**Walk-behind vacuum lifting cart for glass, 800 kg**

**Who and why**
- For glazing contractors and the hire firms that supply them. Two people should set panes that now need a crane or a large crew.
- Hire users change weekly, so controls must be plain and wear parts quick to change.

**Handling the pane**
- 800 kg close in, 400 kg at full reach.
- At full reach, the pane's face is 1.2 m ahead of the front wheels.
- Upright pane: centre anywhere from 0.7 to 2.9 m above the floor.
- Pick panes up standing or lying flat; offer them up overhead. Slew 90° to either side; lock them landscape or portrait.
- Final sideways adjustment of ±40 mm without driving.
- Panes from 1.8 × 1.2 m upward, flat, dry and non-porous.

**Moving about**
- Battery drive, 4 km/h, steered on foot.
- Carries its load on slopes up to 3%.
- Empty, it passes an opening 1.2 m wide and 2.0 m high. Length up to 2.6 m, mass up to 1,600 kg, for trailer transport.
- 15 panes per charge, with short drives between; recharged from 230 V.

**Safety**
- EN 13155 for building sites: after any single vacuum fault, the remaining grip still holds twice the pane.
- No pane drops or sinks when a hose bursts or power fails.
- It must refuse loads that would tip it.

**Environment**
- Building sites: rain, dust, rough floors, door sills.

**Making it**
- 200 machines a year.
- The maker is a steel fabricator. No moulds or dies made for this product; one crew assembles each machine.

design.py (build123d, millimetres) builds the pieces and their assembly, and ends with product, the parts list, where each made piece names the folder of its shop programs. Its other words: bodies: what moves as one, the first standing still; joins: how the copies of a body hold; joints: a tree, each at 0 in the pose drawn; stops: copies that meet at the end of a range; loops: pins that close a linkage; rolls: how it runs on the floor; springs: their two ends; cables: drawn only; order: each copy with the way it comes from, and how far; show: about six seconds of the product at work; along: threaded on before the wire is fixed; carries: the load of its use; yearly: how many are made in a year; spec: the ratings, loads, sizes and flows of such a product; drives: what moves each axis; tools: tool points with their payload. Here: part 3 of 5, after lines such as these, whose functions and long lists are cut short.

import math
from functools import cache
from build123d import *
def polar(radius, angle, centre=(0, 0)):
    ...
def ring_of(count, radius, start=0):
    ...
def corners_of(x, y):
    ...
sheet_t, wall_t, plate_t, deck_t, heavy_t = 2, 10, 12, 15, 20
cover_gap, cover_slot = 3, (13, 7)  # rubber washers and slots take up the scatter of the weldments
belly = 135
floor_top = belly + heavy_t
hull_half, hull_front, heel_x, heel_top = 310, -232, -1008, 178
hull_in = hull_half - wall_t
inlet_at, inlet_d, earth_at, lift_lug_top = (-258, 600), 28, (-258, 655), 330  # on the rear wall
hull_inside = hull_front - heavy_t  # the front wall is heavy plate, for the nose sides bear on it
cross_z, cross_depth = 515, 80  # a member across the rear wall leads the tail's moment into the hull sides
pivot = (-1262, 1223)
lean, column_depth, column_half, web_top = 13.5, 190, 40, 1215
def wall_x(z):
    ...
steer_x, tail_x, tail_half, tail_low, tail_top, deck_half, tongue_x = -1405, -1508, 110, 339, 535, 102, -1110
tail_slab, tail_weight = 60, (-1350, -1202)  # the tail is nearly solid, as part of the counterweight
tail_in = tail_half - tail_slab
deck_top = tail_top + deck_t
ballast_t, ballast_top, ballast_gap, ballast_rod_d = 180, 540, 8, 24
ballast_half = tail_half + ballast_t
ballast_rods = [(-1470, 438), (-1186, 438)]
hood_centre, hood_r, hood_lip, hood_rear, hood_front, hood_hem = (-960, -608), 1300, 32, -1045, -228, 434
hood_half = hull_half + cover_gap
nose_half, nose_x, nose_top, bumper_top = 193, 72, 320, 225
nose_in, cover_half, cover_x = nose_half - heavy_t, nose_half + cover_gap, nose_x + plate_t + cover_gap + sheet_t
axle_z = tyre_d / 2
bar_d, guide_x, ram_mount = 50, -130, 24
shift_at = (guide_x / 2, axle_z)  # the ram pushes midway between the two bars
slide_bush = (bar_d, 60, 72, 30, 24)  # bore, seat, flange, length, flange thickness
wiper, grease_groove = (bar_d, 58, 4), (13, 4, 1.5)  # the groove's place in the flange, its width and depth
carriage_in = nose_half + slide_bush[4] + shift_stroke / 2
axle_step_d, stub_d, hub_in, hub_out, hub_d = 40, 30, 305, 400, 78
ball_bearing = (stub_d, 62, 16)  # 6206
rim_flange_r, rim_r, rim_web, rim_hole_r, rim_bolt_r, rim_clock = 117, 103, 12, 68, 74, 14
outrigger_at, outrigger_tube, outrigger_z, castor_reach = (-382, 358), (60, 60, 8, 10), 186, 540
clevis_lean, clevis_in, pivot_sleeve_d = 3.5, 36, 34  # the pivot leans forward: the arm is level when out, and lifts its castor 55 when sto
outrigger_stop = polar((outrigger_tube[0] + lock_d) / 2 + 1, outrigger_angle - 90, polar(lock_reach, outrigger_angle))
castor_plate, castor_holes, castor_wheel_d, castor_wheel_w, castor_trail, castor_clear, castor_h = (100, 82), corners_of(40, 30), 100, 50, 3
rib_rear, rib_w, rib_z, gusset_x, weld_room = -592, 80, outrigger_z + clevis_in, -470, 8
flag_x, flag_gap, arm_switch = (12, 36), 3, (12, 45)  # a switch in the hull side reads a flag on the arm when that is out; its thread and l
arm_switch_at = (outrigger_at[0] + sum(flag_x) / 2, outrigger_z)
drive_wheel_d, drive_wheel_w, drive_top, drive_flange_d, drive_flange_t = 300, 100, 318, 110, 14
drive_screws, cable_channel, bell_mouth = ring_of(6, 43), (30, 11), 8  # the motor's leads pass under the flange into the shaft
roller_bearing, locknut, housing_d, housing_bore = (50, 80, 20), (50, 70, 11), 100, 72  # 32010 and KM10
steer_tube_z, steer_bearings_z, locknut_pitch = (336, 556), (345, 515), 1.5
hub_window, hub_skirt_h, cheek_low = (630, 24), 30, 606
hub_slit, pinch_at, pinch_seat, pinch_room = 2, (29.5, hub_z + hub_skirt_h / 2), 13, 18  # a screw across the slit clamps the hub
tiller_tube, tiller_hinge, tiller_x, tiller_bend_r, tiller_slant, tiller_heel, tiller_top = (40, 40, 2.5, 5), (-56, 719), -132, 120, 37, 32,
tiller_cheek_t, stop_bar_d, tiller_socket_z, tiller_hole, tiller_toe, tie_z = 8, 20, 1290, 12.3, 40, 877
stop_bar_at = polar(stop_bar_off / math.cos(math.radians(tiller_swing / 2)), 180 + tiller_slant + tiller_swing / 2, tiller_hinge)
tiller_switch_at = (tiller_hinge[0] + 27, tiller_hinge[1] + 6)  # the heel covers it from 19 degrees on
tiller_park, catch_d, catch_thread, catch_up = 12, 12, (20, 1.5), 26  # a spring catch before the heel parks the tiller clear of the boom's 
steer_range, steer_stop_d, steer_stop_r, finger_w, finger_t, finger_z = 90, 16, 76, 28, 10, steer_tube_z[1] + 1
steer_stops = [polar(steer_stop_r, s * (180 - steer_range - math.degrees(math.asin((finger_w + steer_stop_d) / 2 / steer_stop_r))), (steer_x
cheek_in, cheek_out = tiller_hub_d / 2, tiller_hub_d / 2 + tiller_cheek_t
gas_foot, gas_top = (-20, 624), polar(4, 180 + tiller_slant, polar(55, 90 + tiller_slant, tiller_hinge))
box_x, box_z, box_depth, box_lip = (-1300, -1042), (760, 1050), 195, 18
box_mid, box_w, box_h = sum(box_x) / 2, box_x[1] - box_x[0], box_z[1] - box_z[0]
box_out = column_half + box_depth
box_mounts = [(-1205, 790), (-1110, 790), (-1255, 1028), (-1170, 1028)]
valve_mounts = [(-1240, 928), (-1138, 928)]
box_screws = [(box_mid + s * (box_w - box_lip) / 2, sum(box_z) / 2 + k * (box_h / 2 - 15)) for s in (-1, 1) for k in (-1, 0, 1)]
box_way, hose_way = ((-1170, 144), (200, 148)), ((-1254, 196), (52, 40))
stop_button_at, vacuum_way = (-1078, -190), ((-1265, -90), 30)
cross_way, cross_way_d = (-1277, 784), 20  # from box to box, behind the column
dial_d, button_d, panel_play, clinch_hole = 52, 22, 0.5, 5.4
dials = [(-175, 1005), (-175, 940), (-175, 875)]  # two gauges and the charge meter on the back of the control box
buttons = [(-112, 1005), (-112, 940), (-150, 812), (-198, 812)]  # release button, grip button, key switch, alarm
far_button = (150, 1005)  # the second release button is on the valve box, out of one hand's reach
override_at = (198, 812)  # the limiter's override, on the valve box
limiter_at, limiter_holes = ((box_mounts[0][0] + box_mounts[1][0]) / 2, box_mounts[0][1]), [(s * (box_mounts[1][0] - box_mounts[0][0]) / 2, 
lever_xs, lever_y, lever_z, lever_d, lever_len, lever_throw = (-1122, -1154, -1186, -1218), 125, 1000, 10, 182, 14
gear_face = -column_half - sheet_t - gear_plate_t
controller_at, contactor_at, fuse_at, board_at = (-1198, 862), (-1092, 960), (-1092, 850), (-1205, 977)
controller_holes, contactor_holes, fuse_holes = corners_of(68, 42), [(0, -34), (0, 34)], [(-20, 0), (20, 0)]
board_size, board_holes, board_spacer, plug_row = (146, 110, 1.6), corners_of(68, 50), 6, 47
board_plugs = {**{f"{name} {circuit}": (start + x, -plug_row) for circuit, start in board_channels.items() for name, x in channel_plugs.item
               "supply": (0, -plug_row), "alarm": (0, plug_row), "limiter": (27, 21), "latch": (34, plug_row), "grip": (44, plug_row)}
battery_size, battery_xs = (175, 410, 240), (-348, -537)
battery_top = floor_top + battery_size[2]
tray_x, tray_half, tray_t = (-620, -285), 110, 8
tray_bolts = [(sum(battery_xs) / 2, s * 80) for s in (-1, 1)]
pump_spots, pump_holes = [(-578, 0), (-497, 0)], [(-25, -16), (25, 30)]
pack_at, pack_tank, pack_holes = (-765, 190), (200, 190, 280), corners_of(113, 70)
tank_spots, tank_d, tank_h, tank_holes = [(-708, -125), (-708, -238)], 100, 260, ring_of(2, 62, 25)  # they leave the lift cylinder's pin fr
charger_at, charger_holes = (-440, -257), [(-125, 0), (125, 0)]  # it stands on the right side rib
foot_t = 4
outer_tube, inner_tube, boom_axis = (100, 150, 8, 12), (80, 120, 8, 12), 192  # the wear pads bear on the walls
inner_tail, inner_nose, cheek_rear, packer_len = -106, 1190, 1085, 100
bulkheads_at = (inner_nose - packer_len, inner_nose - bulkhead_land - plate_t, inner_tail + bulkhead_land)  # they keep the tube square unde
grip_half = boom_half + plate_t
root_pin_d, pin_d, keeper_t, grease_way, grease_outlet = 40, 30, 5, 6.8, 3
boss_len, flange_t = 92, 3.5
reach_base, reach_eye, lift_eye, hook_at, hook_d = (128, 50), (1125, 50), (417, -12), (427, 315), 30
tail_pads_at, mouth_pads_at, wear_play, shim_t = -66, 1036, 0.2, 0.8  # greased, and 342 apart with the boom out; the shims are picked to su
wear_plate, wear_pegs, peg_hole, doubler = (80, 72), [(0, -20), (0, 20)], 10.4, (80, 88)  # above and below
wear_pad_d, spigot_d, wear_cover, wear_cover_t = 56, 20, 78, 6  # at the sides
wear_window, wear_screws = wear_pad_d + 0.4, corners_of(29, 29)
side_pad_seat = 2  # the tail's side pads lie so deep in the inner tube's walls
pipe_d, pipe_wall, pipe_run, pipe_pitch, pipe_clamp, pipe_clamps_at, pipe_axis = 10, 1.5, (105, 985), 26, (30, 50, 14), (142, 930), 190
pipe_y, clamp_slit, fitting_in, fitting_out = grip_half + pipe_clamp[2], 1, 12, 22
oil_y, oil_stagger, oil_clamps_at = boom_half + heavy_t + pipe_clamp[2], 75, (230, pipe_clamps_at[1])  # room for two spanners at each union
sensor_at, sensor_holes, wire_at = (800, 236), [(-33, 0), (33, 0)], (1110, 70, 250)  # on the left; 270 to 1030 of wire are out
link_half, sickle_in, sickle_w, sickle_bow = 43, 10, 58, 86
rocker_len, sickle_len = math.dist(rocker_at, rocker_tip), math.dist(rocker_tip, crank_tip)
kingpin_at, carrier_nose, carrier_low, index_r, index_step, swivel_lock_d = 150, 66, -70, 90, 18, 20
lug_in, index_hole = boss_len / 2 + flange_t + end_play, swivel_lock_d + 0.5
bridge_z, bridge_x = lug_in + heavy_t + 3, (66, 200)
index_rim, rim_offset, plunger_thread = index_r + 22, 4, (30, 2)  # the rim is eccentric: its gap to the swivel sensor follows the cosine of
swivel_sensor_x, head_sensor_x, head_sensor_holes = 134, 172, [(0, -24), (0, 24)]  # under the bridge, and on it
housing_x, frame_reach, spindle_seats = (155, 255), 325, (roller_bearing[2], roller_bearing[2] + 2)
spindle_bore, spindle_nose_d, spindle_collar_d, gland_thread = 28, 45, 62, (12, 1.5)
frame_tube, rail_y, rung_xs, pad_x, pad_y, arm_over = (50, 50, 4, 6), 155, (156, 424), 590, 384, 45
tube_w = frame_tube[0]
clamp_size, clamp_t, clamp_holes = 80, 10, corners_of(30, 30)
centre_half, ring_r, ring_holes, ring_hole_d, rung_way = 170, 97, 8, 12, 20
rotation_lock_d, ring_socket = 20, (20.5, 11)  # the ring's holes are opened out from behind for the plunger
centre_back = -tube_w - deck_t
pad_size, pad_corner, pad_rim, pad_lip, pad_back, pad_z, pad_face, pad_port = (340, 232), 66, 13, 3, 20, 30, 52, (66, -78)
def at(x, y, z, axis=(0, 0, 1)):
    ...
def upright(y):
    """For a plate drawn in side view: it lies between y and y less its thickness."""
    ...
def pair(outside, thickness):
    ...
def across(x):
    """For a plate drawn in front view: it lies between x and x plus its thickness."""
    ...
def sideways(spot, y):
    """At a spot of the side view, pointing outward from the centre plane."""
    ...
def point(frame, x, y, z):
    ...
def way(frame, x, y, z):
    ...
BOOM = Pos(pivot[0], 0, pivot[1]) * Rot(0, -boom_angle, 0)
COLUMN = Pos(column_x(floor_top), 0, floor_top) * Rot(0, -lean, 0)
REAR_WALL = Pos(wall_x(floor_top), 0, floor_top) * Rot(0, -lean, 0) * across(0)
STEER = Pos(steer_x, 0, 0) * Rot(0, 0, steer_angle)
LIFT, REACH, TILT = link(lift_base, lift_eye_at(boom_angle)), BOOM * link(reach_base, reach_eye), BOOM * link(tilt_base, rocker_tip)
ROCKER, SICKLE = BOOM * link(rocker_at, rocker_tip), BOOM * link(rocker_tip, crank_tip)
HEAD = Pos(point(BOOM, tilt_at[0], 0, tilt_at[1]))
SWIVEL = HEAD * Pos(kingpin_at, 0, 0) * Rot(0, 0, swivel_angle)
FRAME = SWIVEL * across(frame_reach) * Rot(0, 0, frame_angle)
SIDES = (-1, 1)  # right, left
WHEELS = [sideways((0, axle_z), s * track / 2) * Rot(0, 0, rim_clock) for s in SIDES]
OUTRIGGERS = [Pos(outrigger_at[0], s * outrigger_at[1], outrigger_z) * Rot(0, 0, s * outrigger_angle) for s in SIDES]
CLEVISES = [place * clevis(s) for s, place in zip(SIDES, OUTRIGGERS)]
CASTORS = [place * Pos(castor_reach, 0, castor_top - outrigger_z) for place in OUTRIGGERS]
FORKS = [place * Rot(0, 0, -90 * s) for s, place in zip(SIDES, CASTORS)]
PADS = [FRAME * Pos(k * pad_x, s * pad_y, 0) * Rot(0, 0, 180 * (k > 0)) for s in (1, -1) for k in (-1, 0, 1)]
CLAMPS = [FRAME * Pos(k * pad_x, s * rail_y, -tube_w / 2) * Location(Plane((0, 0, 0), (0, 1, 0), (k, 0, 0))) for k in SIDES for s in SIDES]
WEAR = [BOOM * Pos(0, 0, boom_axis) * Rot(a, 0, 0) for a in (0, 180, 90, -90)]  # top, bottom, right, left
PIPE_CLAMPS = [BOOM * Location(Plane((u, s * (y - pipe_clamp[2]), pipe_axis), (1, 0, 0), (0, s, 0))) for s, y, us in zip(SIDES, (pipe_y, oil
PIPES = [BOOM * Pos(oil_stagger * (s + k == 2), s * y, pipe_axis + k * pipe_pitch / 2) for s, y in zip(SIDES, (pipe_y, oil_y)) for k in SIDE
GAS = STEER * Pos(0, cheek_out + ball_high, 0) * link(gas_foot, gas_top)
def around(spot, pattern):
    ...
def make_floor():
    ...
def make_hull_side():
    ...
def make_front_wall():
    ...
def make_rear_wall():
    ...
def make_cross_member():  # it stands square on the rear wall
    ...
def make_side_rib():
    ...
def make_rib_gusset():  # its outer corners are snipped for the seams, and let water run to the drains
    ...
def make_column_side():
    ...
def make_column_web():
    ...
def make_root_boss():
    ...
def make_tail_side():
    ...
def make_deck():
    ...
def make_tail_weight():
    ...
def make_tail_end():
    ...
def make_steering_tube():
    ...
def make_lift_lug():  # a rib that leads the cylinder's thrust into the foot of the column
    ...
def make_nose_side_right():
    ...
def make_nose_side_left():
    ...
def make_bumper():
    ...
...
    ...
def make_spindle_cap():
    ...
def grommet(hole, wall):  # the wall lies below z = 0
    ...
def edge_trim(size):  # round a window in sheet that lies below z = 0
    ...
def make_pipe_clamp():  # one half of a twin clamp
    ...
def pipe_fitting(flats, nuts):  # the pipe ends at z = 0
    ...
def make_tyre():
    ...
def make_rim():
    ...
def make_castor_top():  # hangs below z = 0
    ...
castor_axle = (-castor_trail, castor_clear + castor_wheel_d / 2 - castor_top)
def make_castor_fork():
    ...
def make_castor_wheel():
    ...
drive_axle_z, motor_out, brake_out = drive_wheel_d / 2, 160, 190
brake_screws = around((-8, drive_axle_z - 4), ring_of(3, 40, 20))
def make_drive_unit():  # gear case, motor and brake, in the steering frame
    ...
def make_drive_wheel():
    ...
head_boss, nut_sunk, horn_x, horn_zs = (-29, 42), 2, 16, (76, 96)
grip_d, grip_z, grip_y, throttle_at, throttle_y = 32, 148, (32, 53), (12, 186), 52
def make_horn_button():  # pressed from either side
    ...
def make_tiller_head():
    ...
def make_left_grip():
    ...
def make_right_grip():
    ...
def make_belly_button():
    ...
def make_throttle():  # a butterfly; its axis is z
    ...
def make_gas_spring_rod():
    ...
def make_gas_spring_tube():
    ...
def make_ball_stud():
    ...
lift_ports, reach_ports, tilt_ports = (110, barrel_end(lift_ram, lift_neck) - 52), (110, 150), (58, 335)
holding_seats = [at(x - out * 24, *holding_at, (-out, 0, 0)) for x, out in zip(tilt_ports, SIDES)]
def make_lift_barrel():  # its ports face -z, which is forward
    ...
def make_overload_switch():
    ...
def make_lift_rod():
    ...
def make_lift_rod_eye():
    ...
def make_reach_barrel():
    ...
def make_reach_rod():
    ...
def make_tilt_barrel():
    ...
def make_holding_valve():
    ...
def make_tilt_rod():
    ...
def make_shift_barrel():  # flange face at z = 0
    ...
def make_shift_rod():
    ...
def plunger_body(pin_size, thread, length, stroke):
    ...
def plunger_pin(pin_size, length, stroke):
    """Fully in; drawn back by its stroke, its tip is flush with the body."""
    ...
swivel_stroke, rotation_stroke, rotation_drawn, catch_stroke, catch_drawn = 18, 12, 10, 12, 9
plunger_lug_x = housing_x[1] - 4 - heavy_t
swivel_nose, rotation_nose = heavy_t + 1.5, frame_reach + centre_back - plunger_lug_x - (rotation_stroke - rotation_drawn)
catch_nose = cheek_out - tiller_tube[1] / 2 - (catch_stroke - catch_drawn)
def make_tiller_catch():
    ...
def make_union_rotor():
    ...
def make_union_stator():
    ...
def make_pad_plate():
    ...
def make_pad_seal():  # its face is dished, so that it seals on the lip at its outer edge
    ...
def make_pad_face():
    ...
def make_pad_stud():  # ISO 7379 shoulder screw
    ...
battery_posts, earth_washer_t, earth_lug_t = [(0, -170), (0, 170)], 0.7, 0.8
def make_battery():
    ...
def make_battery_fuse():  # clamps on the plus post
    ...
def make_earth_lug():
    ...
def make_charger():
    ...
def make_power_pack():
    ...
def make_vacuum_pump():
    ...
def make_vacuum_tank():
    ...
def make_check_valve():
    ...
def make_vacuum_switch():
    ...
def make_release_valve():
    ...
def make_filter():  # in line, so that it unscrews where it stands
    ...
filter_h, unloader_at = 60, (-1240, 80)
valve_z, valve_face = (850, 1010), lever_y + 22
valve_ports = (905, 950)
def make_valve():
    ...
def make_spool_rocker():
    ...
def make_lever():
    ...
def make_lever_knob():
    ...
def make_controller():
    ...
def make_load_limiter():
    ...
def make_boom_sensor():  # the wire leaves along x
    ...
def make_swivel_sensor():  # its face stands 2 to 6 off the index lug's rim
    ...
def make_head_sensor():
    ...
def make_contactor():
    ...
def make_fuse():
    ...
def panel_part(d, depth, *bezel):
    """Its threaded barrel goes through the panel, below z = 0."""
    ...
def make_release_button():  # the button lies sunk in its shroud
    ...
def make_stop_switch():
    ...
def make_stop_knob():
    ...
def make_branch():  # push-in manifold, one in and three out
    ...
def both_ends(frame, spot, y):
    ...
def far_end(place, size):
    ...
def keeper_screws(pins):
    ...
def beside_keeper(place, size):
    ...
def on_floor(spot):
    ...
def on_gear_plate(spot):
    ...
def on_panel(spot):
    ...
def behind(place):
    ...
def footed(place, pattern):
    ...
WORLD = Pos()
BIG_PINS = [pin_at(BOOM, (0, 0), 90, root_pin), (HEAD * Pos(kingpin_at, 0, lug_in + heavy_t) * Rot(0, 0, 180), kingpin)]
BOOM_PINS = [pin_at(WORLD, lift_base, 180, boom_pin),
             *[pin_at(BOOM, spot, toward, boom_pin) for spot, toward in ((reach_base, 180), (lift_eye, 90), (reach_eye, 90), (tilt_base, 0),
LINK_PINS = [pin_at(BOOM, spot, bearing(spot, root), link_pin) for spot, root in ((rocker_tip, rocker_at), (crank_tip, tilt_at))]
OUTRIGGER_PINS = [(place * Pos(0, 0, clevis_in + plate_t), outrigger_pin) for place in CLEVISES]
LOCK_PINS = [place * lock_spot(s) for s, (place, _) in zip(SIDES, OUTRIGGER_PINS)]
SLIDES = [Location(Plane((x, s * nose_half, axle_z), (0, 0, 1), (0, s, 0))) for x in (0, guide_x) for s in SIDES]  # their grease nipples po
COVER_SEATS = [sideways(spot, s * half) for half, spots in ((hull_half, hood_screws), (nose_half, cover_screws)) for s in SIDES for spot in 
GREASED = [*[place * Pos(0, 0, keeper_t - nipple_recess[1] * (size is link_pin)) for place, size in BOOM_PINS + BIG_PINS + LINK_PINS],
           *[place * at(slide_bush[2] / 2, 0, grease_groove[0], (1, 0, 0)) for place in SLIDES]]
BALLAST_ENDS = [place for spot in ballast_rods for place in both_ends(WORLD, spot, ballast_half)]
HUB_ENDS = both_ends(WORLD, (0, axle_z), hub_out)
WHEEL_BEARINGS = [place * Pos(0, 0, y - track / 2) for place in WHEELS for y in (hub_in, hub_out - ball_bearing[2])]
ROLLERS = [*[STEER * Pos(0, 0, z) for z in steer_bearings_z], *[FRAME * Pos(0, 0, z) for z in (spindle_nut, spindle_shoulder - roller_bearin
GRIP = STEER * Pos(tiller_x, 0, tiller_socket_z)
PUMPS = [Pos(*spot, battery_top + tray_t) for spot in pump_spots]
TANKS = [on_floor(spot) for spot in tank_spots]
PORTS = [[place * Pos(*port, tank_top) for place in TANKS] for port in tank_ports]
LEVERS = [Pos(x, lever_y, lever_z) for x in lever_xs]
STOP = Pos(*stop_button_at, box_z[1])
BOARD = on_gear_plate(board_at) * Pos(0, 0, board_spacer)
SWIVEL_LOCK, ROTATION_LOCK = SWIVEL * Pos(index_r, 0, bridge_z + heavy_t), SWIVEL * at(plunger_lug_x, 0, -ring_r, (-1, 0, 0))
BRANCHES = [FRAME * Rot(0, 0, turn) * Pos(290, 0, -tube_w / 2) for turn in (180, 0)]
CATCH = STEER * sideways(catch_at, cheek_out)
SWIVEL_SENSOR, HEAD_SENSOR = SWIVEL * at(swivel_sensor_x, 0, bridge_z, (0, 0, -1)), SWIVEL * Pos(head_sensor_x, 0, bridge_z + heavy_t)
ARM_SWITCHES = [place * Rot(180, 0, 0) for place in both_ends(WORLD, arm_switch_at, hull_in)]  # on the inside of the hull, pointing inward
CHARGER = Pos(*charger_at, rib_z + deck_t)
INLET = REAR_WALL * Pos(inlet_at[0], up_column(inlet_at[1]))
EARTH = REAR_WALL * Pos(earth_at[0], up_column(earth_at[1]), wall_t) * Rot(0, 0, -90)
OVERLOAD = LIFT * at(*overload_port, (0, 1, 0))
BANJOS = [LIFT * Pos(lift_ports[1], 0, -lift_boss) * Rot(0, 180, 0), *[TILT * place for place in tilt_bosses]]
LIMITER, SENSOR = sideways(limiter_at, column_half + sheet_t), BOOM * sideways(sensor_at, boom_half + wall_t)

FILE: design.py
UNION = SWIVEL * across(frame_reach + spindle_end)
MOUTH = [place * Pos(mouth_pads_at, 0, outer_tube[k] / 2) for place, k in zip(WEAR, (1, 1, 0, 0))]  # on the faces of the outer boom
TAIL = [place * Pos(tail_pads_at, 0, inner_tube[k] / 2) for place, k in zip(WEAR, (1, 1, 0, 0))]  # on those of the inner boom
WEAR_SHIMS = [*[place * at(0, 0, -outer_tube[2], (0, 0, -1)) for place in MOUTH[:2]], *TAIL[:2]]
SIDE_SHIMS = [*[place * Rot(180, 0, 0) for place in MOUTH[2:]], *[place * Pos(0, 0, -side_pad_seat) for place in TAIL[2:]]]
PIPE_ENDS = [place * at(u, 0, 0, (out, 0, 0)) for place in PIPES for u, out in zip(pipe_run, SIDES)]

if __name__ == "__main__":
    def many(piece, places):
        return [place * piece for place in places]

    assembly = Compound(children=[
        Pos(0, 0, belly) * make_floor(),  # Floor-1
        *many(make_hull_side(), pair(hull_half, wall_t)),  # Hull side
        across(hull_inside) * make_front_wall(),  # Front wall-1
        REAR_WALL * make_rear_wall(),  # Rear wall-1
        Pos(wall_x(cross_z), 0, cross_z) * Rot(0, -lean, 0) * Pos(wall_t, 0, -heavy_t / 2) * make_cross_member(),  # Cross member-1
        *many(make_side_rib(), [Pos(0, 0, rib_z), at(0, 0, rib_z + deck_t, (0, 0, -1))]),  # Side rib
        *many(make_rib_gusset(), [Pos(gusset_x, s * hull_in, floor_top) * Rot(0, 0, 90 + 90 * s) * across(-plate_t / 2) for s in SIDES]),  # Rib gusset
        *many(make_column_side(), pair(column_half, plate_t)),  # Column side

        *many(make_column_web(), [COLUMN * Pos(0, 0, 25) * across(x) for x in (column_depth / 2 - wall_t, -column_depth / 2)]),  # Column web
        upright(boss_len / 2) * Pos(*pivot) * make_root_boss(),  # Root boss-1
        *many(make_tail_side(), pair(tail_half, tail_slab)),  # Tail side
        Pos(0, 0, tail_top) * make_deck(),  # Deck-1
        upright(tail_in) * make_tail_weight(),  # Tail weight-1
        Pos(0, 0, tail_low) * across(tail_x) * make_tail_end(),  # Tail end-1
        Pos(steer_x, 0, steer_tube_z[0]) * make_steering_tube(),  # Steering tube-1
        *many(make_lift_lug(), pair(grip_half, plate_t)),  # Lift lug
        upright(-nose_in) * make_nose_side_right(),  # Nose side right-1
        upright(nose_half) * make_nose_side_left(),  # Nose side left-1
        Pos(0, 0, belly) * across(nose_x) * make_bumper(),  # Bumper-1
        *many(make_outrigger_lug(), [place * Pos(0, 0, k * (clevis_in + plate_t / 2)) * Rot(90 - 90 * s, 0, 0) * Pos(0, 0, -plate_t / 2) for s, place in zip(SIDES, CLEVISES) for k in SIDES]),  # Outrigger lug
        *many(make_outrigger_stop(), [place * Pos(outrigger_stop[0], s * outrigger_stop[1]) for s, place in zip(SIDES, CLEVISES)]),  # Outrigger stop
        *many(make_ballast_block(), pair(ballast_half, ballast_t)),  # Ballast block
        *many(make_ballast_rod(), [upright(ballast_half - 2) * Pos(*spot) for spot in ballast_rods]),  # Ballast rod
        *many(make_large_keeper(), BALLAST_ENDS + HUB_ENDS),  # Large keeper
        *many(hex_bolt(12, 30), [p * Pos(0, 0, keeper_t) for p in BALLAST_ENDS + HUB_ENDS]),  # Large keeper bolt
        WORLD * make_hood_crown(),  # Hood crown-1
        WORLD * make_hood_facet_right(),  # Hood facet right-1
        WORLD * make_hood_facet_left(),  # Hood facet left-1
        *many(make_hood_lip(), pair(hood_half + sheet_t, sheet_t)),  # Hood lip
        across(hood_front) * make_hood_front(),  # Hood front-1
        *many(button_screw(6, 16), [place * Pos(0, 0, cover_gap + sheet_t) for place in COVER_SEATS[:6]]),  # Hood screw
        WORLD * make_nose_cover(),  # Nose cover-1
        *many(make_nose_cover_side(), pair(cover_half + sheet_t, sheet_t)),  # Nose cover side
        *many(button_screw(6, 16), [place * Pos(0, 0, cover_gap + sheet_t) for place in COVER_SEATS[6:]]),  # Nose screw
        *many(ring(6.4, 20, cover_gap), COVER_SEATS),  # Cover washer
        *many(make_slide_bush(), SLIDES),  # Slide bush
        *many(ring(*wiper), [place * Pos(0, 0, slide_bush[4] - wiper[2]) for place in SLIDES]),  # Wiper
        upright(0) * Pos(0, axle_z) * make_axle(),  # Axle-1
        upright(carriage_in) * Pos(guide_x, axle_z) * make_guide_bar(),  # Guide bar-1
        *many(make_axle_plate(), pair(carriage_in + deck_t, deck_t)),  # Axle plate
        *many(hex_bolt(12, 35), both_ends(WORLD, (guide_x, axle_z), carriage_in + deck_t)),  # Guide bolt
        *many(make_axle_collar(), both_ends(WORLD, (0, axle_z), carriage_in + deck_t)),  # Axle collar
        sideways(shift_at, nose_in) * make_shift_barrel(),  # Shift barrel-1
        sideways(shift_at, nose_in) * make_shift_rod(),  # Shift rod-1
        sideways(shift_at, carriage_in + deck_t) * lock_nut(16),  # Shift nut-1
        *many(sunk_screw(8, 35), [sideways(spot, nose_half) for spot in around(shift_at, corners_of(ram_mount, ram_mount))]),  # Shift screw
        *many(make_tyre(), WHEELS),  # Tyre
        *many(make_rim(), WHEELS),  # Rim
        *many(hex_bolt(8, 12), [place * Pos(x, y, rim_web / 2) for place in WHEELS for x, y in ring_of(6, rim_bolt_r, 30)]),  # Rim bolt
        *many(inner_ring(*ball_bearing), WHEEL_BEARINGS),  # Wheel bearing inner
        *many(outer_ring(*ball_bearing), WHEEL_BEARINGS),  # Wheel bearing outer
        *many(make_hub_spacer(), both_ends(WORLD, (0, axle_z), hub_in + ball_bearing[2])),  # Hub spacer
        OUTRIGGERS[0] * make_outrigger_tube(),  # Outrigger tube-1
        OUTRIGGERS[1] * make_outrigger_tube_left(),  # Outrigger tube left-1
        *many(make_outrigger_post(), [place * Location(Plane((0, 0, wall_t), (0, 0, 1), (1, 0, 0))) for place in CASTORS]),  # Outrigger post
        *many(make_pivot_sleeve(), [place * Pos(0, 0, -clevis_in) for place in CLEVISES]),  # Pivot sleeve
        *many(make_arm_flag(), [Pos(place.position) * Rot(90 - 90 * s, 0, 0) * Pos(0, 0, -deck_t / 2) for s, place in zip(SIDES, OUTRIGGERS)]),  # Arm flag
        *many(set_screw(*arm_switch), [place * Pos(0, 0, arm_switch[1] - wall_t - 1) for place in ARM_SWITCHES]),  # Arm switch
        *many(nut(arm_switch[0], 6), ARM_SWITCHES),  # Arm switch nut
        *many(hex_bolt(8, 10), [place * arm_screw(s) for s, place in zip(SIDES, OUTRIGGERS)]),  # Arm screw
        *many(make_castor_plate(), CASTORS),  # Castor plate
        *many(make_castor_top(), CASTORS),  # Castor top
        *many(make_castor_fork(), FORKS),  # Castor fork
        *many(make_castor_wheel(), [place * upright(0) * Pos(*castor_axle) for place in FORKS]),  # Castor wheel
        *many(cap_screw(8, 12), [place * at(x, y, -foot_t, (0, 0, -1)) for place in CASTORS for x, y in castor_holes]),  # Castor screw
        *many(make_outrigger_pin(), [p[0] for p in OUTRIGGER_PINS]),  # Outrigger pin
        *many(make_lock_pin(), LOCK_PINS),  # Lock pin
        *many(make_small_keeper(), [far_end(*p) for p in OUTRIGGER_PINS]),  # Small keeper
        *many(make_link_keeper(), [far_end(*p) for p in LINK_PINS]),  # Link keeper
        *many(sunk_screw(6, 16), keeper_screws(OUTRIGGER_PINS + LINK_PINS)),  # Small keeper screw
        *many(inner_ring(*roller_bearing), ROLLERS),  # Roller cone
        *many(outer_ring(*roller_bearing), ROLLERS),  # Roller cup
        *many(make_locknut(), [ROLLERS[1] * Pos(0, 0, roller_bearing[2]), ROLLERS[2] * Pos(0, 0, -locknut[2])]),  # Locknut
        STEER * make_steering_shaft(),  # Steering shaft-1
        STEER * make_drive_unit(),  # Drive unit-1
        STEER * upright(0) * Pos(0, drive_axle_z) * make_drive_wheel(),  # Drive wheel-1
        *many(sunk_screw(8, 25), [STEER * Pos(x, y, drive_top + drive_flange_t) for x, y in drive_screws]),  # Drive screw
        *many(cap_screw(5, 12), [STEER * sideways(spot, -brake_out) for spot in brake_screws]),  # Brake cover screw
        STEER * make_tiller_hub(),  # Tiller hub-1
        STEER * Pos(0, 0, finger_z) * make_steering_finger(),  # Steering finger-1
        *many(make_steering_stop(), [Pos(*spot, deck_top) for spot in steer_stops]),  # Steering stop
        STEER * KEY * make_hub_key(),  # Hub key-1
        STEER * sideways(pinch_at, pinch_seat) * cap_screw(10, 30),  # Hub screw-1
        STEER * upright(-cheek_in) * make_tiller_cheek(),  # Tiller cheek-1
        STEER * upright(cheek_out) * make_catch_cheek(),  # Catch cheek-1
        CATCH * make_tiller_catch(),  # Tiller catch-1
        CATCH * Pos(0, 0, catch_drawn) * plunger_pin(catch_d, catch_nose, catch_stroke),  # Tiller catch pin-1
        STEER * upright(0) * Pos(*stop_bar_at) * make_stop_bar(),  # Stop bar-1
        STEER * Pos(tiller_hinge[0], 0, tiller_hinge[1]) * Rot(0, -tiller_slant, 0) * make_tiller_heel(),  # Tiller heel-1
        STEER * make_tiller_tube(),  # Tiller tube-1
        STEER * Pos(tiller_x, 0, tie_z) * make_cable_tie(),  # Cable tie-1
        *many(make_tiller_bush(), both_ends(STEER, tiller_hinge, tiller_tube[1] / 2)),  # Tiller bush
        STEER * sideways(tiller_hinge, cheek_out) * hex_bolt(12, 85),  # Tiller bolt-1
        STEER * sideways(tiller_hinge, -cheek_out) * lock_nut(12),  # Tiller nut-1
        STEER * sideways(gas_top, tiller_tube[1] / 2) * make_gas_spring_boss(),  # Gas spring boss-1
        *many(make_ball_stud(), [STEER * sideways(spot, cheek_out) for spot in (gas_foot, gas_top)]),  # Ball stud
        GAS * make_gas_spring_rod(),  # Gas spring rod-1
        GAS * make_gas_spring_tube(),  # Gas spring tube-1
        STEER * sideways(tiller_switch_at, tiller_tube[1] / 2 + 41) * set_screw(8, 40),  # Tiller switch-1
        STEER * sideways(tiller_switch_at, cheek_out) * nut(8, 4),  # Tiller switch nut-1
        GRIP * make_tiller_head(),  # Tiller head-1
        GRIP * make_left_grip(),  # Left grip-1
        GRIP * make_right_grip(),  # Right grip-1
        GRIP * make_belly_button(),  # Belly button-1
        *many(make_throttle(), [GRIP * upright(y) * Pos(*throttle_at) for y in (-throttle_y, throttle_y + 26)]),  # Throttle
        *many(make_horn_button(), [GRIP * Pos(horn_x, 0, z) for z in horn_zs]),  # Horn button
        STEER * at(tiller_x + head_boss[0], 0, tiller_bolt_z, (-1, 0, 0)) * button_screw(8, 80),  # Head bolt-1
        STEER * at(tiller_x + head_boss[1] - nut_sunk, 0, tiller_bolt_z, (1, 0, 0)) * lock_nut(8),  # Head nut-1
        WORLD * make_control_box(),  # Control box-1
        Pos(2 * box_mid, 0, 0) * Rot(0, 0, 180) * make_valve_box(),  # Valve box-1
        *many(make_box_bottom(), [Pos(0, 0, box_z[0] + sheet_t) * Rot(180, 0, 0), Pos(0, 0, box_z[0])]),  # Box bottom
        Pos(0, 0, box_z[1] - sheet_t) * make_control_box_top(),  # Control box top-1
        Pos(0, 0, box_z[1] - sheet_t) * make_valve_box_top(),  # Valve box top-1
        *many(edge_trim(box_way[1]), [at(box_way[0][0], s * box_way[0][1], box_z[0] + sheet_t) for s in SIDES]),  # Bottom trim
        Pos(*hose_way[0], box_z[1]) * edge_trim(hose_way[1]),  # Hose trim-1
        Pos(*vacuum_way[0], box_z[1]) * grommet(vacuum_way[1], sheet_t),  # Box grommet-1
        *many(grommet(cross_way_d, sheet_t), both_ends(WORLD, cross_way, column_half + sheet_t)),  # Cross grommet
        *many(make_clinch_nut(), [sideways(spot, s * (box_out - sheet_t)) * Rot(180, 0, 0) for s in SIDES for spot in box_screws]),  # Clinch nut
        *many(make_box_cover(), pair(box_out + sheet_t, sheet_t)),  # Box cover
        *many(button_screw(4, 8), [sideways(spot, s * (box_out + sheet_t)) for s in SIDES for spot in box_screws]),  # Cover screw
        upright(-column_half - sheet_t) * make_gear_plate(),  # Gear plate-1
        *many(sunk_screw(8, 20), [sideways(spot, gear_face) for spot in box_mounts]),  # Gear plate screw
        LIMITER * make_load_limiter(),  # Load limiter-1
        *many(cap_screw(8, 16), [*footed(LIMITER, limiter_holes), *[sideways(spot, column_half + sheet_t) for spot in box_mounts[2:]]]),  # Box screw
        on_gear_plate(controller_at) * make_controller(),  # Controller-1
        on_gear_plate(contactor_at) * make_contactor(),  # Contactor-1
        on_gear_plate(fuse_at) * make_fuse(),  # Fuse-1
        *many(cap_screw(5, 10), [*footed(on_gear_plate(controller_at), controller_holes), *footed(on_gear_plate(contactor_at), contactor_holes), *footed(on_gear_plate(fuse_at), fuse_holes)]),  # Gear screw
        BOARD * make_relay_board(),  # Relay board-1
        *many(ring(3.2, 6, board_spacer), [BOARD * Pos(x, y, -board_spacer) for x, y in board_holes]),  # Board spacer
        *many(cap_screw(3, 14), [BOARD * Pos(x, y, board_size[2]) for x, y in board_holes]),  # Board screw
        *many(panel_part(dial_d, 42, (29, 0), (29, 4), (26, 7)), map(on_panel, dials[:2])),  # Vacuum gauge
        on_panel(dials[2]) * panel_part(dial_d, 42, (29, 0), (29, 4), (26, 6)),  # Charge meter-1
        *many(ring(dial_d, 60, 10), [behind(on_panel(spot)) for spot in dials]),  # Dial nut
        *many(make_release_button(), map(on_panel, (buttons[0], far_button))),  # Release button
        on_panel(buttons[1]) * panel_part(button_d, 36, (14, 0), (14, 6), (10, 6), (10, 9)),  # Grip button-1
        on_panel(buttons[2]) * panel_part(button_d, 36, (14, 0), (14, 6), (8, 10)),  # Key switch-1
        on_panel(override_at) * panel_part(button_d, 36, (14, 0), (14, 6), (8, 10)),  # Override switch-1
        on_panel(buttons[3]) * panel_part(button_d, 36, (14, 0), (14, 4), (11, 10)),  # Alarm-1
        STOP * make_stop_switch(),  # Stop switch-1
        STOP * make_stop_knob(),  # Stop knob-1
        *many(ring(button_d, 29, 7), [behind(place) for place in (*map(on_panel, buttons), STOP, on_panel(far_button), on_panel(override_at))]),  # Panel nut
        WORLD * make_valve(),  # Valve-1
        *many(make_spool_rocker(), LEVERS),  # Spool rocker
        *many(make_lever(), LEVERS),  # Lever
        *many(make_lever_knob(), LEVERS),  # Lever knob
        *many(cap_screw(8, 120), [sideways(spot, valve_face) for spot in valve_mounts]),  # Valve screw
        *many(make_battery(), [on_floor((x, 0)) for x in battery_xs]),  # Battery
        Pos(battery_xs[1], battery_posts[0][1], battery_top) * make_battery_fuse(),  # Battery fuse-1
        Pos(0, 0, battery_top) * make_battery_tray(),  # Battery tray-1
        *many(set_screw(10, 280), [Pos(*spot, belly + 2 + 280) for spot in tray_bolts]),  # Tray rod
        *many(lock_nut(10), [Pos(*spot, battery_top + tray_t) for spot in tray_bolts]),  # Tray nut
        Pos(0, 0, floor_top) * make_battery_frame(),  # Battery frame-1
        CHARGER * make_charger(),  # Charger-1
        INLET * Rot(180, 0, 0) * panel_part(inlet_d, 32, (20, 0), (20, 4), (17, 4), (17, 20)),  # Mains inlet-1
        INLET * Pos(0, 0, wall_t) * ring(inlet_d, 38, 7),  # Inlet nut-1
        EARTH * ring(6.4, 11, earth_washer_t),  # Earth lock washer-1
        EARTH * Pos(0, 0, earth_washer_t) * make_earth_lug(),  # Earth lug-1
        EARTH * Pos(0, 0, earth_washer_t + earth_lug_t) * cap_screw(6, 10),  # Earth screw-1
        on_floor(pack_at) * make_power_pack(),  # Power pack-1
        *many(make_vacuum_tank(), TANKS),  # Vacuum tank
        *many(cap_screw(8, 16), [*footed(CHARGER, charger_holes), *footed(on_floor(pack_at), pack_holes), *[p for place in TANKS for p in footed(place, tank_holes)]]),  # Floor screw
        *many(make_vacuum_pump(), PUMPS),  # Vacuum pump
        *many(cap_screw(5, 10), [p for place in PUMPS for p in footed(place, pump_holes)]),  # Pump screw
        *many(make_check_valve(), PORTS[0]),  # Check valve
        *many(make_vacuum_switch(), PORTS[1]),  # Vacuum switch
        *many(make_release_valve(), PORTS[2]),  # Release valve
        *many(make_filter(), [place * Pos(0, 0, 48) for place in PORTS[2]]),  # Filter
        LIFT * make_lift_barrel(),  # Lift barrel-1
        OVERLOAD * make_overload_switch(),  # Overload switch-1
        *many(make_banjo(), BANJOS),  # Banjo
        LIFT * make_lift_rod(),  # Lift rod-1
        LIFT * make_lift_rod_eye(),  # Lift rod eye-1
        BIG_PINS[0][0] * make_root_pin(),  # Root pin-1
        BIG_PINS[1][0] * make_kingpin(),  # Kingpin-1
        *many(make_boom_pin(), [p[0] for p in BOOM_PINS]),  # Boom pin
        *many(make_keeper(), [far_end(*p) for p in BOOM_PINS]),  # Keeper
        *many(make_root_keeper(), [far_end(*p) for p in BIG_PINS]),  # Root keeper
        *many(hex_bolt(6, 16), keeper_screws(BOOM_PINS + BIG_PINS)),  # Keeper bolt
        *many(make_pin_stop(), [beside_keeper(*p) for p in BOOM_PINS[:3] + BIG_PINS + LINK_PINS]),  # Pin stop
        *many(make_pin_stop(), [beside_keeper(*p) for p in BOOM_PINS[3:]]),  # Cheek stop
        *many(make_grease_nipple(), GREASED),  # Grease nipple
        *many(make_root_bush(), [*both_ends(WORLD, pivot, boss_len / 2), *[SWIVEL * at(0, 0, s * boss_len / 2, (0, 0, s)) for s in SIDES]]),  # Root bush
        BOOM * Pos(0, 0, boom_axis) * make_outer_boom(),  # Outer boom-1
        BOOM * make_tail_cap(),  # Tail cap-1
        *many(make_root_plate(), [BOOM * place for place in pair(grip_half, plate_t)]),  # Root plate
        *many(make_lift_plate(), [BOOM * place for place in pair(grip_half, plate_t)]),  # Lift plate
        BOOM * upright(0) * Pos(*hook_at) * make_hook_bar(),  # Hook bar-1
        PIPE_CLAMPS[1] * Pos(0, 0, -plate_t) * make_clamp_pad(),  # Clamp pad-1
        *many(make_tall_clamp_pad(), [place * Pos(0, 0, -heavy_t) for place in PIPE_CLAMPS[2:]]),  # Tall clamp pad
        SENSOR * Pos(0, 0, -wall_t) * make_sensor_pad(),  # Sensor pad-1
        SENSOR * make_boom_sensor(),  # Boom sensor-1
        SWIVEL_SENSOR * make_swivel_sensor(),  # Swivel sensor-1
        HEAD_SENSOR * make_head_sensor(),  # Head sensor-1
        *many(cap_screw(5, 12), [*footed(SENSOR, sensor_holes), *footed(SWIVEL_SENSOR, head_sensor_holes), *footed(HEAD_SENSOR, head_sensor_holes)]),  # Sensor screw
        *many(make_pipe_clamp(), [place * half for place in PIPE_CLAMPS for half in (WORLD, at(0, 0, 2 * pipe_clamp[2], (0, 0, -1)))]),  # Pipe clamp
        *many(cap_screw(6, 35), [place * Pos(0, 0, 2 * pipe_clamp[2]) for place in PIPE_CLAMPS]),  # Pipe clamp screw
        *many(make_pipe(), PIPES),  # Pipe
        *many(pipe_fitting(17, [-fitting_in]), PIPE_ENDS[:4]),  # Vacuum connector
        *many(pipe_fitting(19, [-fitting_in, fitting_out - 13]), PIPE_ENDS[4:]),  # Oil union
        *many(make_mouth_doubler(), MOUTH[:2]),  # Mouth doubler
        *many(hex_bolt(10, 25), [place * Pos(x, y, plate_t) for place in MOUTH[:2] for x, y in wear_pegs]),  # Mouth peg
        *many(make_tail_peg(), [place * Pos(x, y) for place in TAIL[:2] for x, y in wear_pegs]),  # Tail peg
        *many(make_wear_plate_shim(), WEAR_SHIMS),  # Wear plate shim
        *many(make_wear_plate(), [place * Pos(0, 0, shim_t) for place in WEAR_SHIMS]),  # Wear plate
        *many(make_side_shim(), SIDE_SHIMS),  # Side shim
        *many(make_mouth_side_pad(), [place * Pos(0, 0, shim_t) for place in SIDE_SHIMS[:2]]),  # Mouth side pad
        *many(make_wear_cover(), MOUTH[2:]),  # Wear cover
        *many(button_screw(6, 12), [place * Pos(x, y, wear_cover_t) for place in MOUTH[2:] for x, y in wear_screws]),  # Wear cover screw
        REACH * make_reach_barrel(),  # Reach barrel-1
        REACH * make_reach_rod(),  # Reach rod-1
        BOOM * Pos(0, 0, boom_axis) * make_inner_boom(),  # Inner boom-1
        *many(make_bulkhead(), [BOOM * Pos(0, 0, boom_axis) * across(u) for u in bulkheads_at]),  # Bulkhead
        *many(make_tail_side_pad(), [place * Pos(0, 0, shim_t) for place in SIDE_SHIMS[2:]]),  # Tail side pad
        *many(make_packer(), [place * Pos(inner_nose - packer_len / 2, 0, inner_tube[0] / 2) for place in WEAR[2:]]),  # Packer
        *many(make_nose_cheek(), [BOOM * place for place in pair(grip_half, plate_t)]),  # Nose cheek
        BOOM * Pos(wire_at[0], grip_half, wire_at[2] - keeper_t / 2) * make_wire_lug(),  # Wire lug-1
        TILT * make_tilt_barrel(),  # Tilt barrel-1
        *many(make_holding_valve(), [TILT * seat for seat in holding_seats]),  # Holding valve
        TILT * make_tilt_rod(),  # Tilt rod-1
        *many(make_link_boss(), [frame * upright(boss_len / 2) for frame in (ROCKER, HEAD)]),  # Link boss
        *many(make_link_bush(), [p for frame in (ROCKER, HEAD) for p in both_ends(frame, (0, 0), boss_len / 2)]),  # Link bush
        *many(make_rocker_plate(), [ROCKER * place for place in pair(link_half, plate_t)]),  # Rocker plate
        *many(make_sickle_plate(), [SICKLE * place for place in pair(sickle_in + heavy_t, heavy_t)]),  # Sickle plate
        SICKLE * upright(0) * Pos(sickle_len, 0) * make_crank_bush(),  # Crank bush-1
        *many(make_sickle_bush(), [SICKLE * place for place in pair(sickle_in + heavy_t, heavy_t)]),  # Sickle bush
        *many(make_link_pin(), [p[0] for p in LINK_PINS]),  # Link pin
        *many(make_carrier_side(), [HEAD * place for place in pair(link_half, plate_t)]),  # Carrier side
        HEAD * across(carrier_nose) * make_carrier_front(),  # Carrier front-1

        HEAD * Pos(kingpin_at, 0, -lug_in - heavy_t) * make_lower_lug(),  # Lower lug-1
        HEAD * Pos(kingpin_at, 0, lug_in) * make_index_lug(),  # Index lug-1
        SWIVEL * Pos(0, 0, -boss_len / 2) * make_swivel_boss(),  # Swivel boss-1
        *many(make_swivel_plate(), [SWIVEL * place for place in pair(housing_d / 2 + plate_t, plate_t)]),  # Swivel plate
        SWIVEL * Pos(0, 0, boss_len / 2 - wall_t) * make_swivel_web(),  # Swivel web-1
        SWIVEL * Pos(0, 0, bridge_z) * make_swivel_bridge(),  # Swivel bridge-1
        SWIVEL * across(housing_x[0]) * make_spindle_housing(),  # Spindle housing-1
        SWIVEL * across(plunger_lug_x) * make_plunger_lug(),  # Plunger lug-1
        SWIVEL_LOCK * plunger_body(swivel_lock_d, plunger_thread[0], swivel_nose, swivel_stroke),  # Swivel plunger-1
        SWIVEL_LOCK * plunger_pin(swivel_lock_d, swivel_nose, swivel_stroke),  # Swivel plunger pin-1
        ROTATION_LOCK * plunger_body(rotation_lock_d, plunger_thread[0], rotation_nose, rotation_stroke),  # Rotation plunger-1
        ROTATION_LOCK * Pos(0, 0, rotation_drawn) * plunger_pin(rotation_lock_d, rotation_nose, rotation_stroke),  # Rotation plunger pin-1
        *many(make_rail(), [FRAME * Rot(0, 0, turn) * Pos(0, rail_y) for turn in (0, 180)]),  # Rail
        *many(make_rung(), [FRAME * Pos(s * x, 0) * Rot(0, 0, 90) for x in rung_xs for s in SIDES]),  # Rung
        *many(make_middle_arm(), [FRAME * Rot(0, 0, turn) for turn in (90, -90)]),  # Middle arm
        FRAME * Pos(0, 0, centre_back) * make_centre_plate(),  # Centre plate-1
        FRAME * make_spindle(),  # Spindle-1
        FRAME * Pos(0, 0, spindle_end) * make_union_rotor(),  # Union rotor-1
        UNION * make_union_stator(),  # Union stator-1
        FRAME * make_spindle_cap(),  # Spindle cap-1
        *many(make_hose_gland(), [FRAME * at(s * spindle_nose_d / 2, 0, -tube_w / 2, (s, 0, 0)) for s in SIDES]),  # Hose gland
        *many(make_rail_flange(), [place * Pos(0, 0, -tube_w / 2 - clamp_t) for place in CLAMPS]),  # Rail flange
        *many(make_crossbar(), [FRAME * Pos(s * pad_x, 0) * Rot(0, 0, 90) for s in SIDES]),  # Crossbar
        *many(make_clamp_plate(), [place * Pos(0, 0, tube_w / 2) for place in CLAMPS]),  # Clamp plate
        *many(hex_bolt(8, 70), [place * Pos(x, y, tube_w / 2 + clamp_t) for place in CLAMPS for x, y in clamp_holes]),  # Clamp bolt
        *many(make_tube_plug(), [FRAME * at(k * pad_x, s * (pad_y + arm_over), -tube_w / 2, (0, s, 0)) for s in (1, -1) for k in (-1, 0, 1)]),  # Tube plug
        *many(grommet(rung_way, frame_tube[2]), [FRAME * at(k * x + s * tube_w / 2, 0, -tube_w / 2, (s, 0, 0)) for x in rung_xs for k in SIDES for s in SIDES]),  # Rung grommet
        *many(make_branch(), BRANCHES),  # Branch
        *many(make_pad_plate(), PADS),  # Pad plate
        *many(make_pad_seal(), PADS),  # Pad seal
        *many(make_pad_face(), PADS),  # Pad face
        *many(ring(9, 20, 6), [place * Pos(*pad_port, pad_z + 12) for place in PADS]),  # Pad strainer
        *many(make_pad_stud(), PADS),  # Pad stud
        *many(make_pad_spring(), PADS),  # Pad spring
    ])


# Supply: two 12 V 120 Ah batteries in series give 24 V. A clamp on the plus post holds the main fuse (175 A), the charger's (25 A)
#   and the vacuum rail's (10 A).
#   Mains, 230 V 2 A, only while charging: inlet, charger with its own fuse; the inlet's earth has a screw of its own in the chassis.
#   Power rail, 24 V 150 A, 25 mm2: main fuse, studs of the control fuse, line contactor, then the traction controller (motor 50 A, 150 A
#     peak, on three leads of 10 mm2; Hall sensors and brake on a fourth cable) and the power pack's start solenoid (110 A). The load
#     limiter inhibits the controller while the pump runs, so the two never draw together.
#   Switched rail, 24 V 4 A, 1.5 mm2: control fuse (10 A), key switch, stop button, contactor coil, controller logic and load limiter.
#     The stop button drops the contactor, which cuts both drives and lets the brake close. Tiller head, tiller switch and charge meter
#     hang on the controller's socket. It drives only with the tiller between 19 and 67 degrees, and brakes at either end; the pump
#     needs no tiller, so glass is set with the tiller parked and the brake on.
#   Load limiter: it alone feeds the start solenoid and the valve's unloader, which without current sends all oil to the tank, and it
#     slows or inhibits the controller. Six inputs of 4 to 20 mA give it the lift cylinder's pressure (overload switch), the boom's length
#     and angle (boom sensor), the tilt (head sensor, two) and the swivel (swivel sensor); from these it works out the pane's arm and weight.
#     Fifteen switch inputs read the valve's eight microswitches, both arm switches, the tiller catch, the override, and three signals of
#     the relay board. Arms, catch and board give 24 V when all is well, so a broken lead or a blown fuse counts as a fault.
#     Load chart: 800 kg, or 660 kg m about the front axle for a pane upright and ahead, whichever is less; tilt and swivel add nothing to
#     it. It trips at 110%: at 880 kg with the boom in, and at 460 kg with it level and out, where the machine would tip at 600. With an
#     arm stowed and the head swivelled past its first hole the chart ends at 200 kg, which leaves 3 degrees of side slope at the worst.
#     Where the site asks that each vacuum circuit hold twice the load (EN 13155), it is set to its second chart, which ends at 400 kg.
#     Tripped, it sounds the horn, stops the travel and allows only retracting, and such lowering as keeps the moment within the chart.
#     On a vacuum alarm it blocks only raising the boom: lowering at any reach, tilt, extension, side shift and travel at a creep stay free,
#     to set the pane down. Above 13 degrees the boom moves only with the tiller catch home. A failed sensor stops all; the override key,
#     held, then frees every move but raising and extending.
#   Vacuum rail, 24 V 6.5 A, 1.5 mm2, alive after a stop: second pole of the key switch, then the relay board with a fuse for each
#     circuit (5 A). Each vacuum switch runs its pump (2.5 A) from -80 to -85 kPa. The release valves stay as they were last pulsed: the
#     grip button sets them, and only both release buttons, held together, vent them, by separate contacts and leads for each circuit.
#     From gripping until release the alarm sounds whenever a gauge, which lies on the pads' side of valve and filter, shows less than
#     -75 kPa, or a circuit has no current; a 9 V cell on the board then feeds it. The limiter takes the vacuum for sound only while
#     both gauges' contacts, or with no pane gripped the latch's, send it 24 V.
# Oil, 18 MPa: power pack, valve, a pair of hoses to each cylinder. Lift, extension and tilt have their holding valves on the barrel, between
#   hose and chamber, so no hose holds a load. The two tilt hoses are fast only at their ends and roll in free loops beside the nose: they
#   are 1200 and 1300 long, and need 900 and 1100 with the boom out, at a bend of 75.
# Vacuum, two circuits: pump, check valve, tank, release valve, filter, gauge, pipe, 3 m of coiled hose that hangs free under the nose,
#   rotary union, branch, three pads in a triangle. The two hoses in the spindle are plugged into the union first and turn with it, loose,
#   while it is screwed in; they are then led out through their glands, and the cap goes on.
RED, DARK, PALE, GREEN_YELLOW = "red rubber", "black rubber", "#dcdad2 plastic", "#8db32a plastic"


def leg(body, frame, *corners, radius=60):
    """A run that is fast to one body: straight between its corners, which are rounded."""
    spots = [Vector(c) for c in corners]
    ways = [(b - a).normalized() for a, b in zip(spots, spots[1:])]
    turns = [0, *[math.tan(math.radians(a.get_angle(b)) / 2) for a, b in zip(ways, ways[1:])], 0]
    room = [((b - a).length - 1) / max(p + q, 1e-6) for a, b, p, q in zip(spots, spots[1:], turns, turns[1:])]
    marks = [(spots[0], ways[0])]
    for k in range(1, len(spots) - 1):
        cut = turns[k] * min(radius, room[k - 1], room[k])
        marks += [(spots[k] - ways[k - 1] * cut, ways[k - 1]), (spots[k] + ways[k] * cut, ways[k])]
    return [[body, point(frame, *spot), way(frame, *heading)] for spot, heading in (*marks, (spots[-1], ways[-1]))]


def fixed(*corners):
    return leg("chassis", WORLD, *corners)


def tie(body, frame, spot, heading):
    """One point at which a cable is held; it hangs free up to the next."""
    return [[body, point(frame, *spot), way(frame, *Vector(heading).normalized())]]


def coil(k, y0, turns, hand, radius=21):
    """Coiled hose behind the frame: it starts at y0, heading that hand along x, and rises to the port of pad k."""
    x, y1, _ = point(FRAME.inverse() * PADS[k - 1], *pad_port, 0)
    quarters = 4 * turns + 3
    step, marks = (y1 - y0) / (quarters + 2), []
    for q in range(quarters + 1):
        (u, w), (du, dw) = polar(radius, 90 - 90 * q * hand), polar(radius, 90 - 90 * (q + 1) * hand)
        marks += tie("frame", FRAME, (x + hand * radius + u, y0 + q * step, coil_z + w), (du, 2 * step / math.pi, dw))
    return marks + tie(f"pad {k}", PADS[k - 1], (*pad_port, pad_z - 20), (0, 0, 1))


def hanging_coil(turns, radius, *spine):
    """Coiled hose round a curve through those points, which lie in one side view of the boom."""
    line, across_boom, marks = Edge.make_spline([Vector(spot) for spot in spine]), Vector(0, 1, 0), []
    for q in range(4 * turns + 1):
        centre, ahead = line @ (q / (4 * turns)), line % (q / (4 * turns))
        (a, b), (da, db), up = polar(radius, 90 * q), polar(radius, 90 * q + 90), ahead.cross(across_boom)
        marks += tie("inner boom", BOOM, centre + across_boom * a + up * b, across_boom * da + up * db + ahead * line.length / (2 * math.pi * turns))
    return marks


def cable(d, finish, *legs):
    return {"d": d, "finish": finish, "through": [mark for some in legs for mark in some]}


def socket(name):
    """Just above that plug of the relay board."""
    return point(BOARD, *board_plugs[name], board_size[2] + 10)


def from_board(name, level, *onward):
    x, y, z = socket(name)
    return fixed((x, y, z), (x, -128, z), (x, -128, level), (-960, -128, level), *onward)


def to_panel(name, lane, spot):
    x, y, z = socket(name)
    return fixed((x, y, z), (x, lane, z), (-1240, lane, spot[2]), spot)


def across_boxes(lane):
    """Through the two grommets, from the control box to the valve box."""
    x, z = ring_of(5, 4.4)[lane]
    return [(cross_way[0] + x, y, cross_way[1] + z) for y in (-125, 105)]


def into_limiter(x, lane=104, row=3):
    return (x, lane, 730), (x, lane, limiter_at[1] - row), (x, LIMITER.position.Y + 46, limiter_at[1] - row)


def conduit(dy=0, dz=0):
    """From the tiller hub to the control box; the drive's leads lie in it, that far off its middle."""
    return (tie("steering", STEER, (34, dy, hub_window[0] + dz), (1, 0, 0)) + tie("chassis", WORLD, (-1295 + dy, -30 + dy / 2, 590 + dz), (0.6, -1, -0.1))
            + fixed((-1215, -140 + dy, 600 + dz), (-1108 - dz, -150 + dy, 655 + dz), (-1108 - dz, -150 + dy, box_z[0] + 12)))


charger_top, switch_end = CHARGER.position.Z + 150, hull_half + 1 - arm_switch[1]
post_z, (lift_x, shift_x, tilt_x, reach_x) = battery_top + 20, lever_xs
front_battery, rear_battery = battery_xs
port_a, port_b = valve_ports
pipe_start, pipe_end = pipe_run[0] - fitting_out, pipe_run[1] + fitting_out
mid_z, lane_z, coil_z = -tube_w / 2, -tube_w - 19, -tube_w - 40
cables = [
    # Power
    cable(10, RED, fixed((rear_battery, 170, post_z), (rear_battery, 170, 470), (front_battery, 170, 470), (front_battery, 170, post_z))),
    cable(10, RED, fixed((rear_battery, -170, battery_top + 52), (rear_battery, -170, 560), (-700, -87, 632), (-1092, -87, 632), (-1092, -87, 821))),
    cable(10, RED, fixed((-1092, -92, 874), (-1092, -168, 874), (-1092, -168, 946), (-1092, -126, 946))),
    cable(10, RED, fixed((-1097, -121, 974), (-1176, -150, 974), (-1176, -150, 830), (-1176, -104, 830))),
    cable(10, RED, fixed((-1092, -126, 974), (-1092, -186, 974), (-1130, -190, 880), (-1130, -190, 642), (-660, -190, 642), (-660, 104, 590), (-731, 104, 590))),
    cable(10, DARK, fixed((-1154, -99, 824), (-1154, -99, 612), (-640, -99, 600), (front_battery, -170, 520), (front_battery, -170, post_z))),
    cable(10, DARK, fixed((-698, 180, 560), (-415, 180, 540), (-415, -170, 411), (front_battery - 11, -170, 411))),
    cable(5, RED, fixed((-543, -257, charger_top), (-543, -257, 426), (rear_battery, -194, 426))),
    cable(5, DARK, fixed((-388, -257, charger_top + 12), (-388, -257, 430), (-370, -215, 425), (front_battery - 4, -180, 408))),
    # Mains and earth
    cable(7, DARK, fixed(point(INLET, 0, 0, 32), point(INLET, 0, 0, 75), (-860, -286, 612), (-640, -286, 580), (-354, -257, 490), (-354, -257, charger_top + 10))),
    cable(3, GREEN_YELLOW, fixed(point(INLET, 9, 0, 32), point(INLET, 9, 0, 50), point(INLET, 45, 25, 50), point(EARTH, 0, 45, 3.2), point(EARTH, 0, 21, 3.2))),
    # Drive wheel and tiller
    cable(hub_window[1], DARK, conduit()),
    *[cable(d, DARK, leg("steering", STEER, (lane, -108, drive_axle_z + 108), (lane, -108, drive_top - 7), (x, y, drive_top - 7), (x, y, hub_window[0] - x), (25, y, hub_window[0] - x), radius=21),
            conduit(y, -x), fixed((-1135, -150 + y, 800 - x), (end[0], -138 + y, 808 - x), *[(end[0], -118, end[2])] * (d < 7), end))
      for d, lane, x, y, end in ((6, -11, -6, -4, (-1236, -102, 892)), (7, -4, -4, 4.5, (-1242, -101, 823)), (7, 3.5, 4, 4.5, (-1220, -101, 823)), (7, 11, 6, -4, (-1198, -101, 823)))],
    cable(8, DARK, leg("tiller", STEER, (tiller_x + 26, 0, tiller_socket_z), (tiller_x + 26, 0, 838), (tiller_x + 50, -2, 810)),
          tie("steering", STEER, (66, -24, 632), (0.66, -0.1, -0.72)), fixed((-1255, -150, 730), (-1255, -150, 790), (-1228, -150, 896), (-1228, -102, 896))),
    cable(4, DARK, leg("steering", STEER, (tiller_switch_at[0], 61, tiller_switch_at[1]), (tiller_switch_at[0], 82, tiller_switch_at[1]), (40, 70, 670), (66, 10, 650)),
          fixed((-1245, -140, 725), (-1245, -140, 790), (-1222, -140, 902), (-1222, -102, 902))),
    # Key, stop button and meter
    cable(4, RED, fixed((-1097, -86, 874), (-1120, -86, 874), (-1120, -160, 812), (-1264, -150, 812))),
    cable(4, RED, fixed((-1264, -156, 812), (-1235, -215, 812), (-1078, -215, 930), (-1078, -190, 1000))),
    cable(4, RED, fixed((-1084, -190, 1000), (-1084, -190, 972), (-1106, -140, 1010), (-1100, -100, 1010), (-1100, -100, 986))),
    cable(4, RED, fixed((-1114, -100, 950), (-1135, -120, 950), (-1194, -124, 896), (-1194, -102, 896))),
    cable(4, DARK, fixed((-1205, -102, 896), (-1205, -175, 880), (-1258, -175, 875))),
    # Load limiter: controller, vacuum signals, overload switch, start solenoid, microswitches, unloader, boom sensor and its wire
    cable(5, DARK, fixed((-1215, -102, 896), (-1215, -170, 896), (-1240, -170, 790), *across_boxes(0), *into_limiter(-1187)[1:])),
    cable(4, DARK, fixed(socket("limiter"), (socket("limiter")[0], -196, socket("limiter")[2]), (-1235, -186, 780), *across_boxes(4), *into_limiter(-1173)[1:])),
    cable(4, DARK, tie("lift barrel", OVERLOAD, (0, 0, 38), (0, 0, 1)), fixed((-740, 80, 390), (-800, 80, 470), (-900, 71, 600), (-1145, 71, 600), *into_limiter(-1145))),
    cable(5, DARK, fixed((-755, 104, 611), (-755, 104, 650), (-880, 85, 645), (-1130, 85, 645), *into_limiter(-1130))),
    cable(6, DARK, fixed((shift_x, lever_y, valve_z[0] - 22), (shift_x, lever_y, 792), (shift_x, 88, 792))),
    cable(4, DARK, fixed((unloader_at[0], 98, 1000), (-1272, 112, 1000), (-1272, 112, 810), (-1180, 112, 793), (-1180, 88, 793))),
    cable(5, DARK, fixed((-1165, 88, 792), (-1165, 165, 792), (-1255.5, 196, 880), (-1255.5, 196, 1062)), leg("boom", BOOM, (40, oil_y, 222), (sensor_at[0] - 80, oil_y, 222), (sensor_at[0] - 25, oil_y, 230))),
    cable(1.5, "stainless steel", tie("boom", BOOM, (sensor_at[0] + 32, *wire_at[1:]), (1, 0, 0)), tie("inner boom", BOOM, (wire_at[0] - 8, *wire_at[1:]), (1, 0, 0))),
    # The limiter's arm switches, tiller catch and override, and the head's two sensors on one coiled lead
    *[cable(4, DARK, leg("chassis", WORLD, (arm_switch_at[0], s * switch_end, outrigger_z), (arm_switch_at[0], s * 240, outrigger_z), (-390, s * 212, 195), (-410, s * 212, 300), (-642, s * 212, 300),
                         (-642, y, 300), (-820, y, 470), (-880, y, 592), (x, y, 592), *into_limiter(x, 97, 9), radius=30)) for s, x, y in zip(SIDES, (-1137, -1152), (70, 76))],
    cable(4, DARK, leg("steering", CATCH, (26, 0, 13), (50, 0, 13), (95, 60, 25), (126, 100, -12)), fixed((-1262, 60, 640), (-1183, 97, 670), *into_limiter(-1183, 97, 9))),
    cable(4, DARK, fixed((-1264, *override_at), (-1225, *override_at), (-1172, 130, 781), into_limiter(-1172, 97, 9)[2])),
    cable(5, DARK, fixed((-1160, 88, 781), (-1160, 172, 781), (-1255.5, 207, 880), (-1255.5, 207, 1062)), leg("boom", BOOM, (40, 104, 150), (160, oil_y, 156), (1000, oil_y, 156), (1060, 110, 150)),
          hanging_coil(40, 12, (1100, 125, 130), (1200, 125, 95), (1350, 125, 90), (1490, 125, 120)), tie("carrier", HEAD, (90, 70, 105), (1, -0.5, 0)),
          leg("swivel", SWIVEL, (30, 36, 105), (115, 36, 105), (132, 0, 105), (head_sensor_x - 20, 0, 105), radius=18)),
    cable(4, DARK, leg("swivel", SWIVEL, (swivel_sensor_x + 16, 0, 61), (215, 0, 61), (215, 0, 105), (head_sensor_x + 20, 0, 105), radius=14)),
    # Relay board
    cable(4, RED, fixed((rear_battery - 18, -182, 426), (-600, -176, 520), (-800, -176, 625), (-1228, -176, 625), (-1228, -150, 805), (-1264, -150, 805))),
    cable(4, RED, fixed((-1264, -150, 819), (-1236, -134, 819), (socket("supply")[0] - 2, -134, socket("supply")[2]), socket("supply"))),
    cable(4, DARK, fixed(socket("supply"), (socket("supply")[0] + 4, -118, socket("supply")[2]), (-1148, -118, 850), (-1150, -102, 830))),
    *[cable(4, DARK, from_board(f"switch {circuit}", level, (x + 26, y - 22, 555), (x + 26, y - 22, 495))) for circuit, level, (x, y) in zip("AB", (574, 580), tank_spots)],
    *[cable(4, DARK, from_board(f"valve {circuit}", level, (-885, y + 30, level), (x - 110, y + 30, 447), (x - 46, y + 30, 447))) for circuit, level, (x, y) in zip("AB", (586, 592), tank_spots)],
    *[cable(5, DARK, from_board(name, z, (-680, -128, z - 10), (x - 30, 115, 520), (x, 115, 445), (x, 82, 445))) for name, z, (x, _) in zip(("pump A", "pump B"), (599, 606), pump_spots)],
    *[cable(4, DARK, to_panel(f"gauge {circuit}", -146, (-1258, y + 12, z))) for circuit, (y, z) in zip("AB", dials)],
    *[cable(4, DARK, to_panel(name, -112 + k * 6, (-1264, buttons[0][0] + k * 6, buttons[0][1] + 4))) for k, name in ((-1, "release A"), (0, "release B"), (1, "latch"))],
    *[cable(4, DARK, fixed((-1264, buttons[0][0] + k * 6, buttons[0][1] - 4), (-1250, -130 + k * 6, 985), (-1250, -130 + k * 6, 786), *across_boxes(2 + k),
                           (-1280, 150 + k * 6, 800), (-1270, 160 + k * 6, 960), (-1250, far_button[0] + k * 6, far_button[1]), (-1264, far_button[0] + k * 6, far_button[1]))) for k in (-1, 0, 1)],
    cable(4, DARK, to_panel("grip", -120, (-1264, *buttons[1]))),
    cable(4, DARK, fixed(socket("alarm"), (socket("alarm")[0], -222, socket("alarm")[2]), (-1225, -215, 830), (-1264, -198, 812))),
    # Oil: pressure and return, lift, side shift, extension, tilt
    cable(13, DARK, fixed((-1240, 85, valve_z[0]), (-1240, 85, 588), (-915, 85, 588), (-878, 150, 575), (-878, 150, 467), (-815, 150, 467))),
    cable(13, DARK, fixed((-1210, 85, valve_z[0]), (-1210, 100, 612), (-930, 112, 612), (-878, 200, 575), (-878, 200, 467), (-815, 200, 467))),
    *[cable(10, DARK, fixed((lift_x, valve_face, z), (lift_x, y, z), (lift_x, y, lane), (-980, y, lane), (-870, 62, lane - 30), (-680, 62, lane - 60), (-680, 62, 520)),
            tie("lift barrel", LIFT, (lift_ports[0] + 30, side * 14, -60), (-1, 0, 0))) for z, y, lane, side in ((port_a, 185, 640, 1), (port_b, 202, 625, -1))],
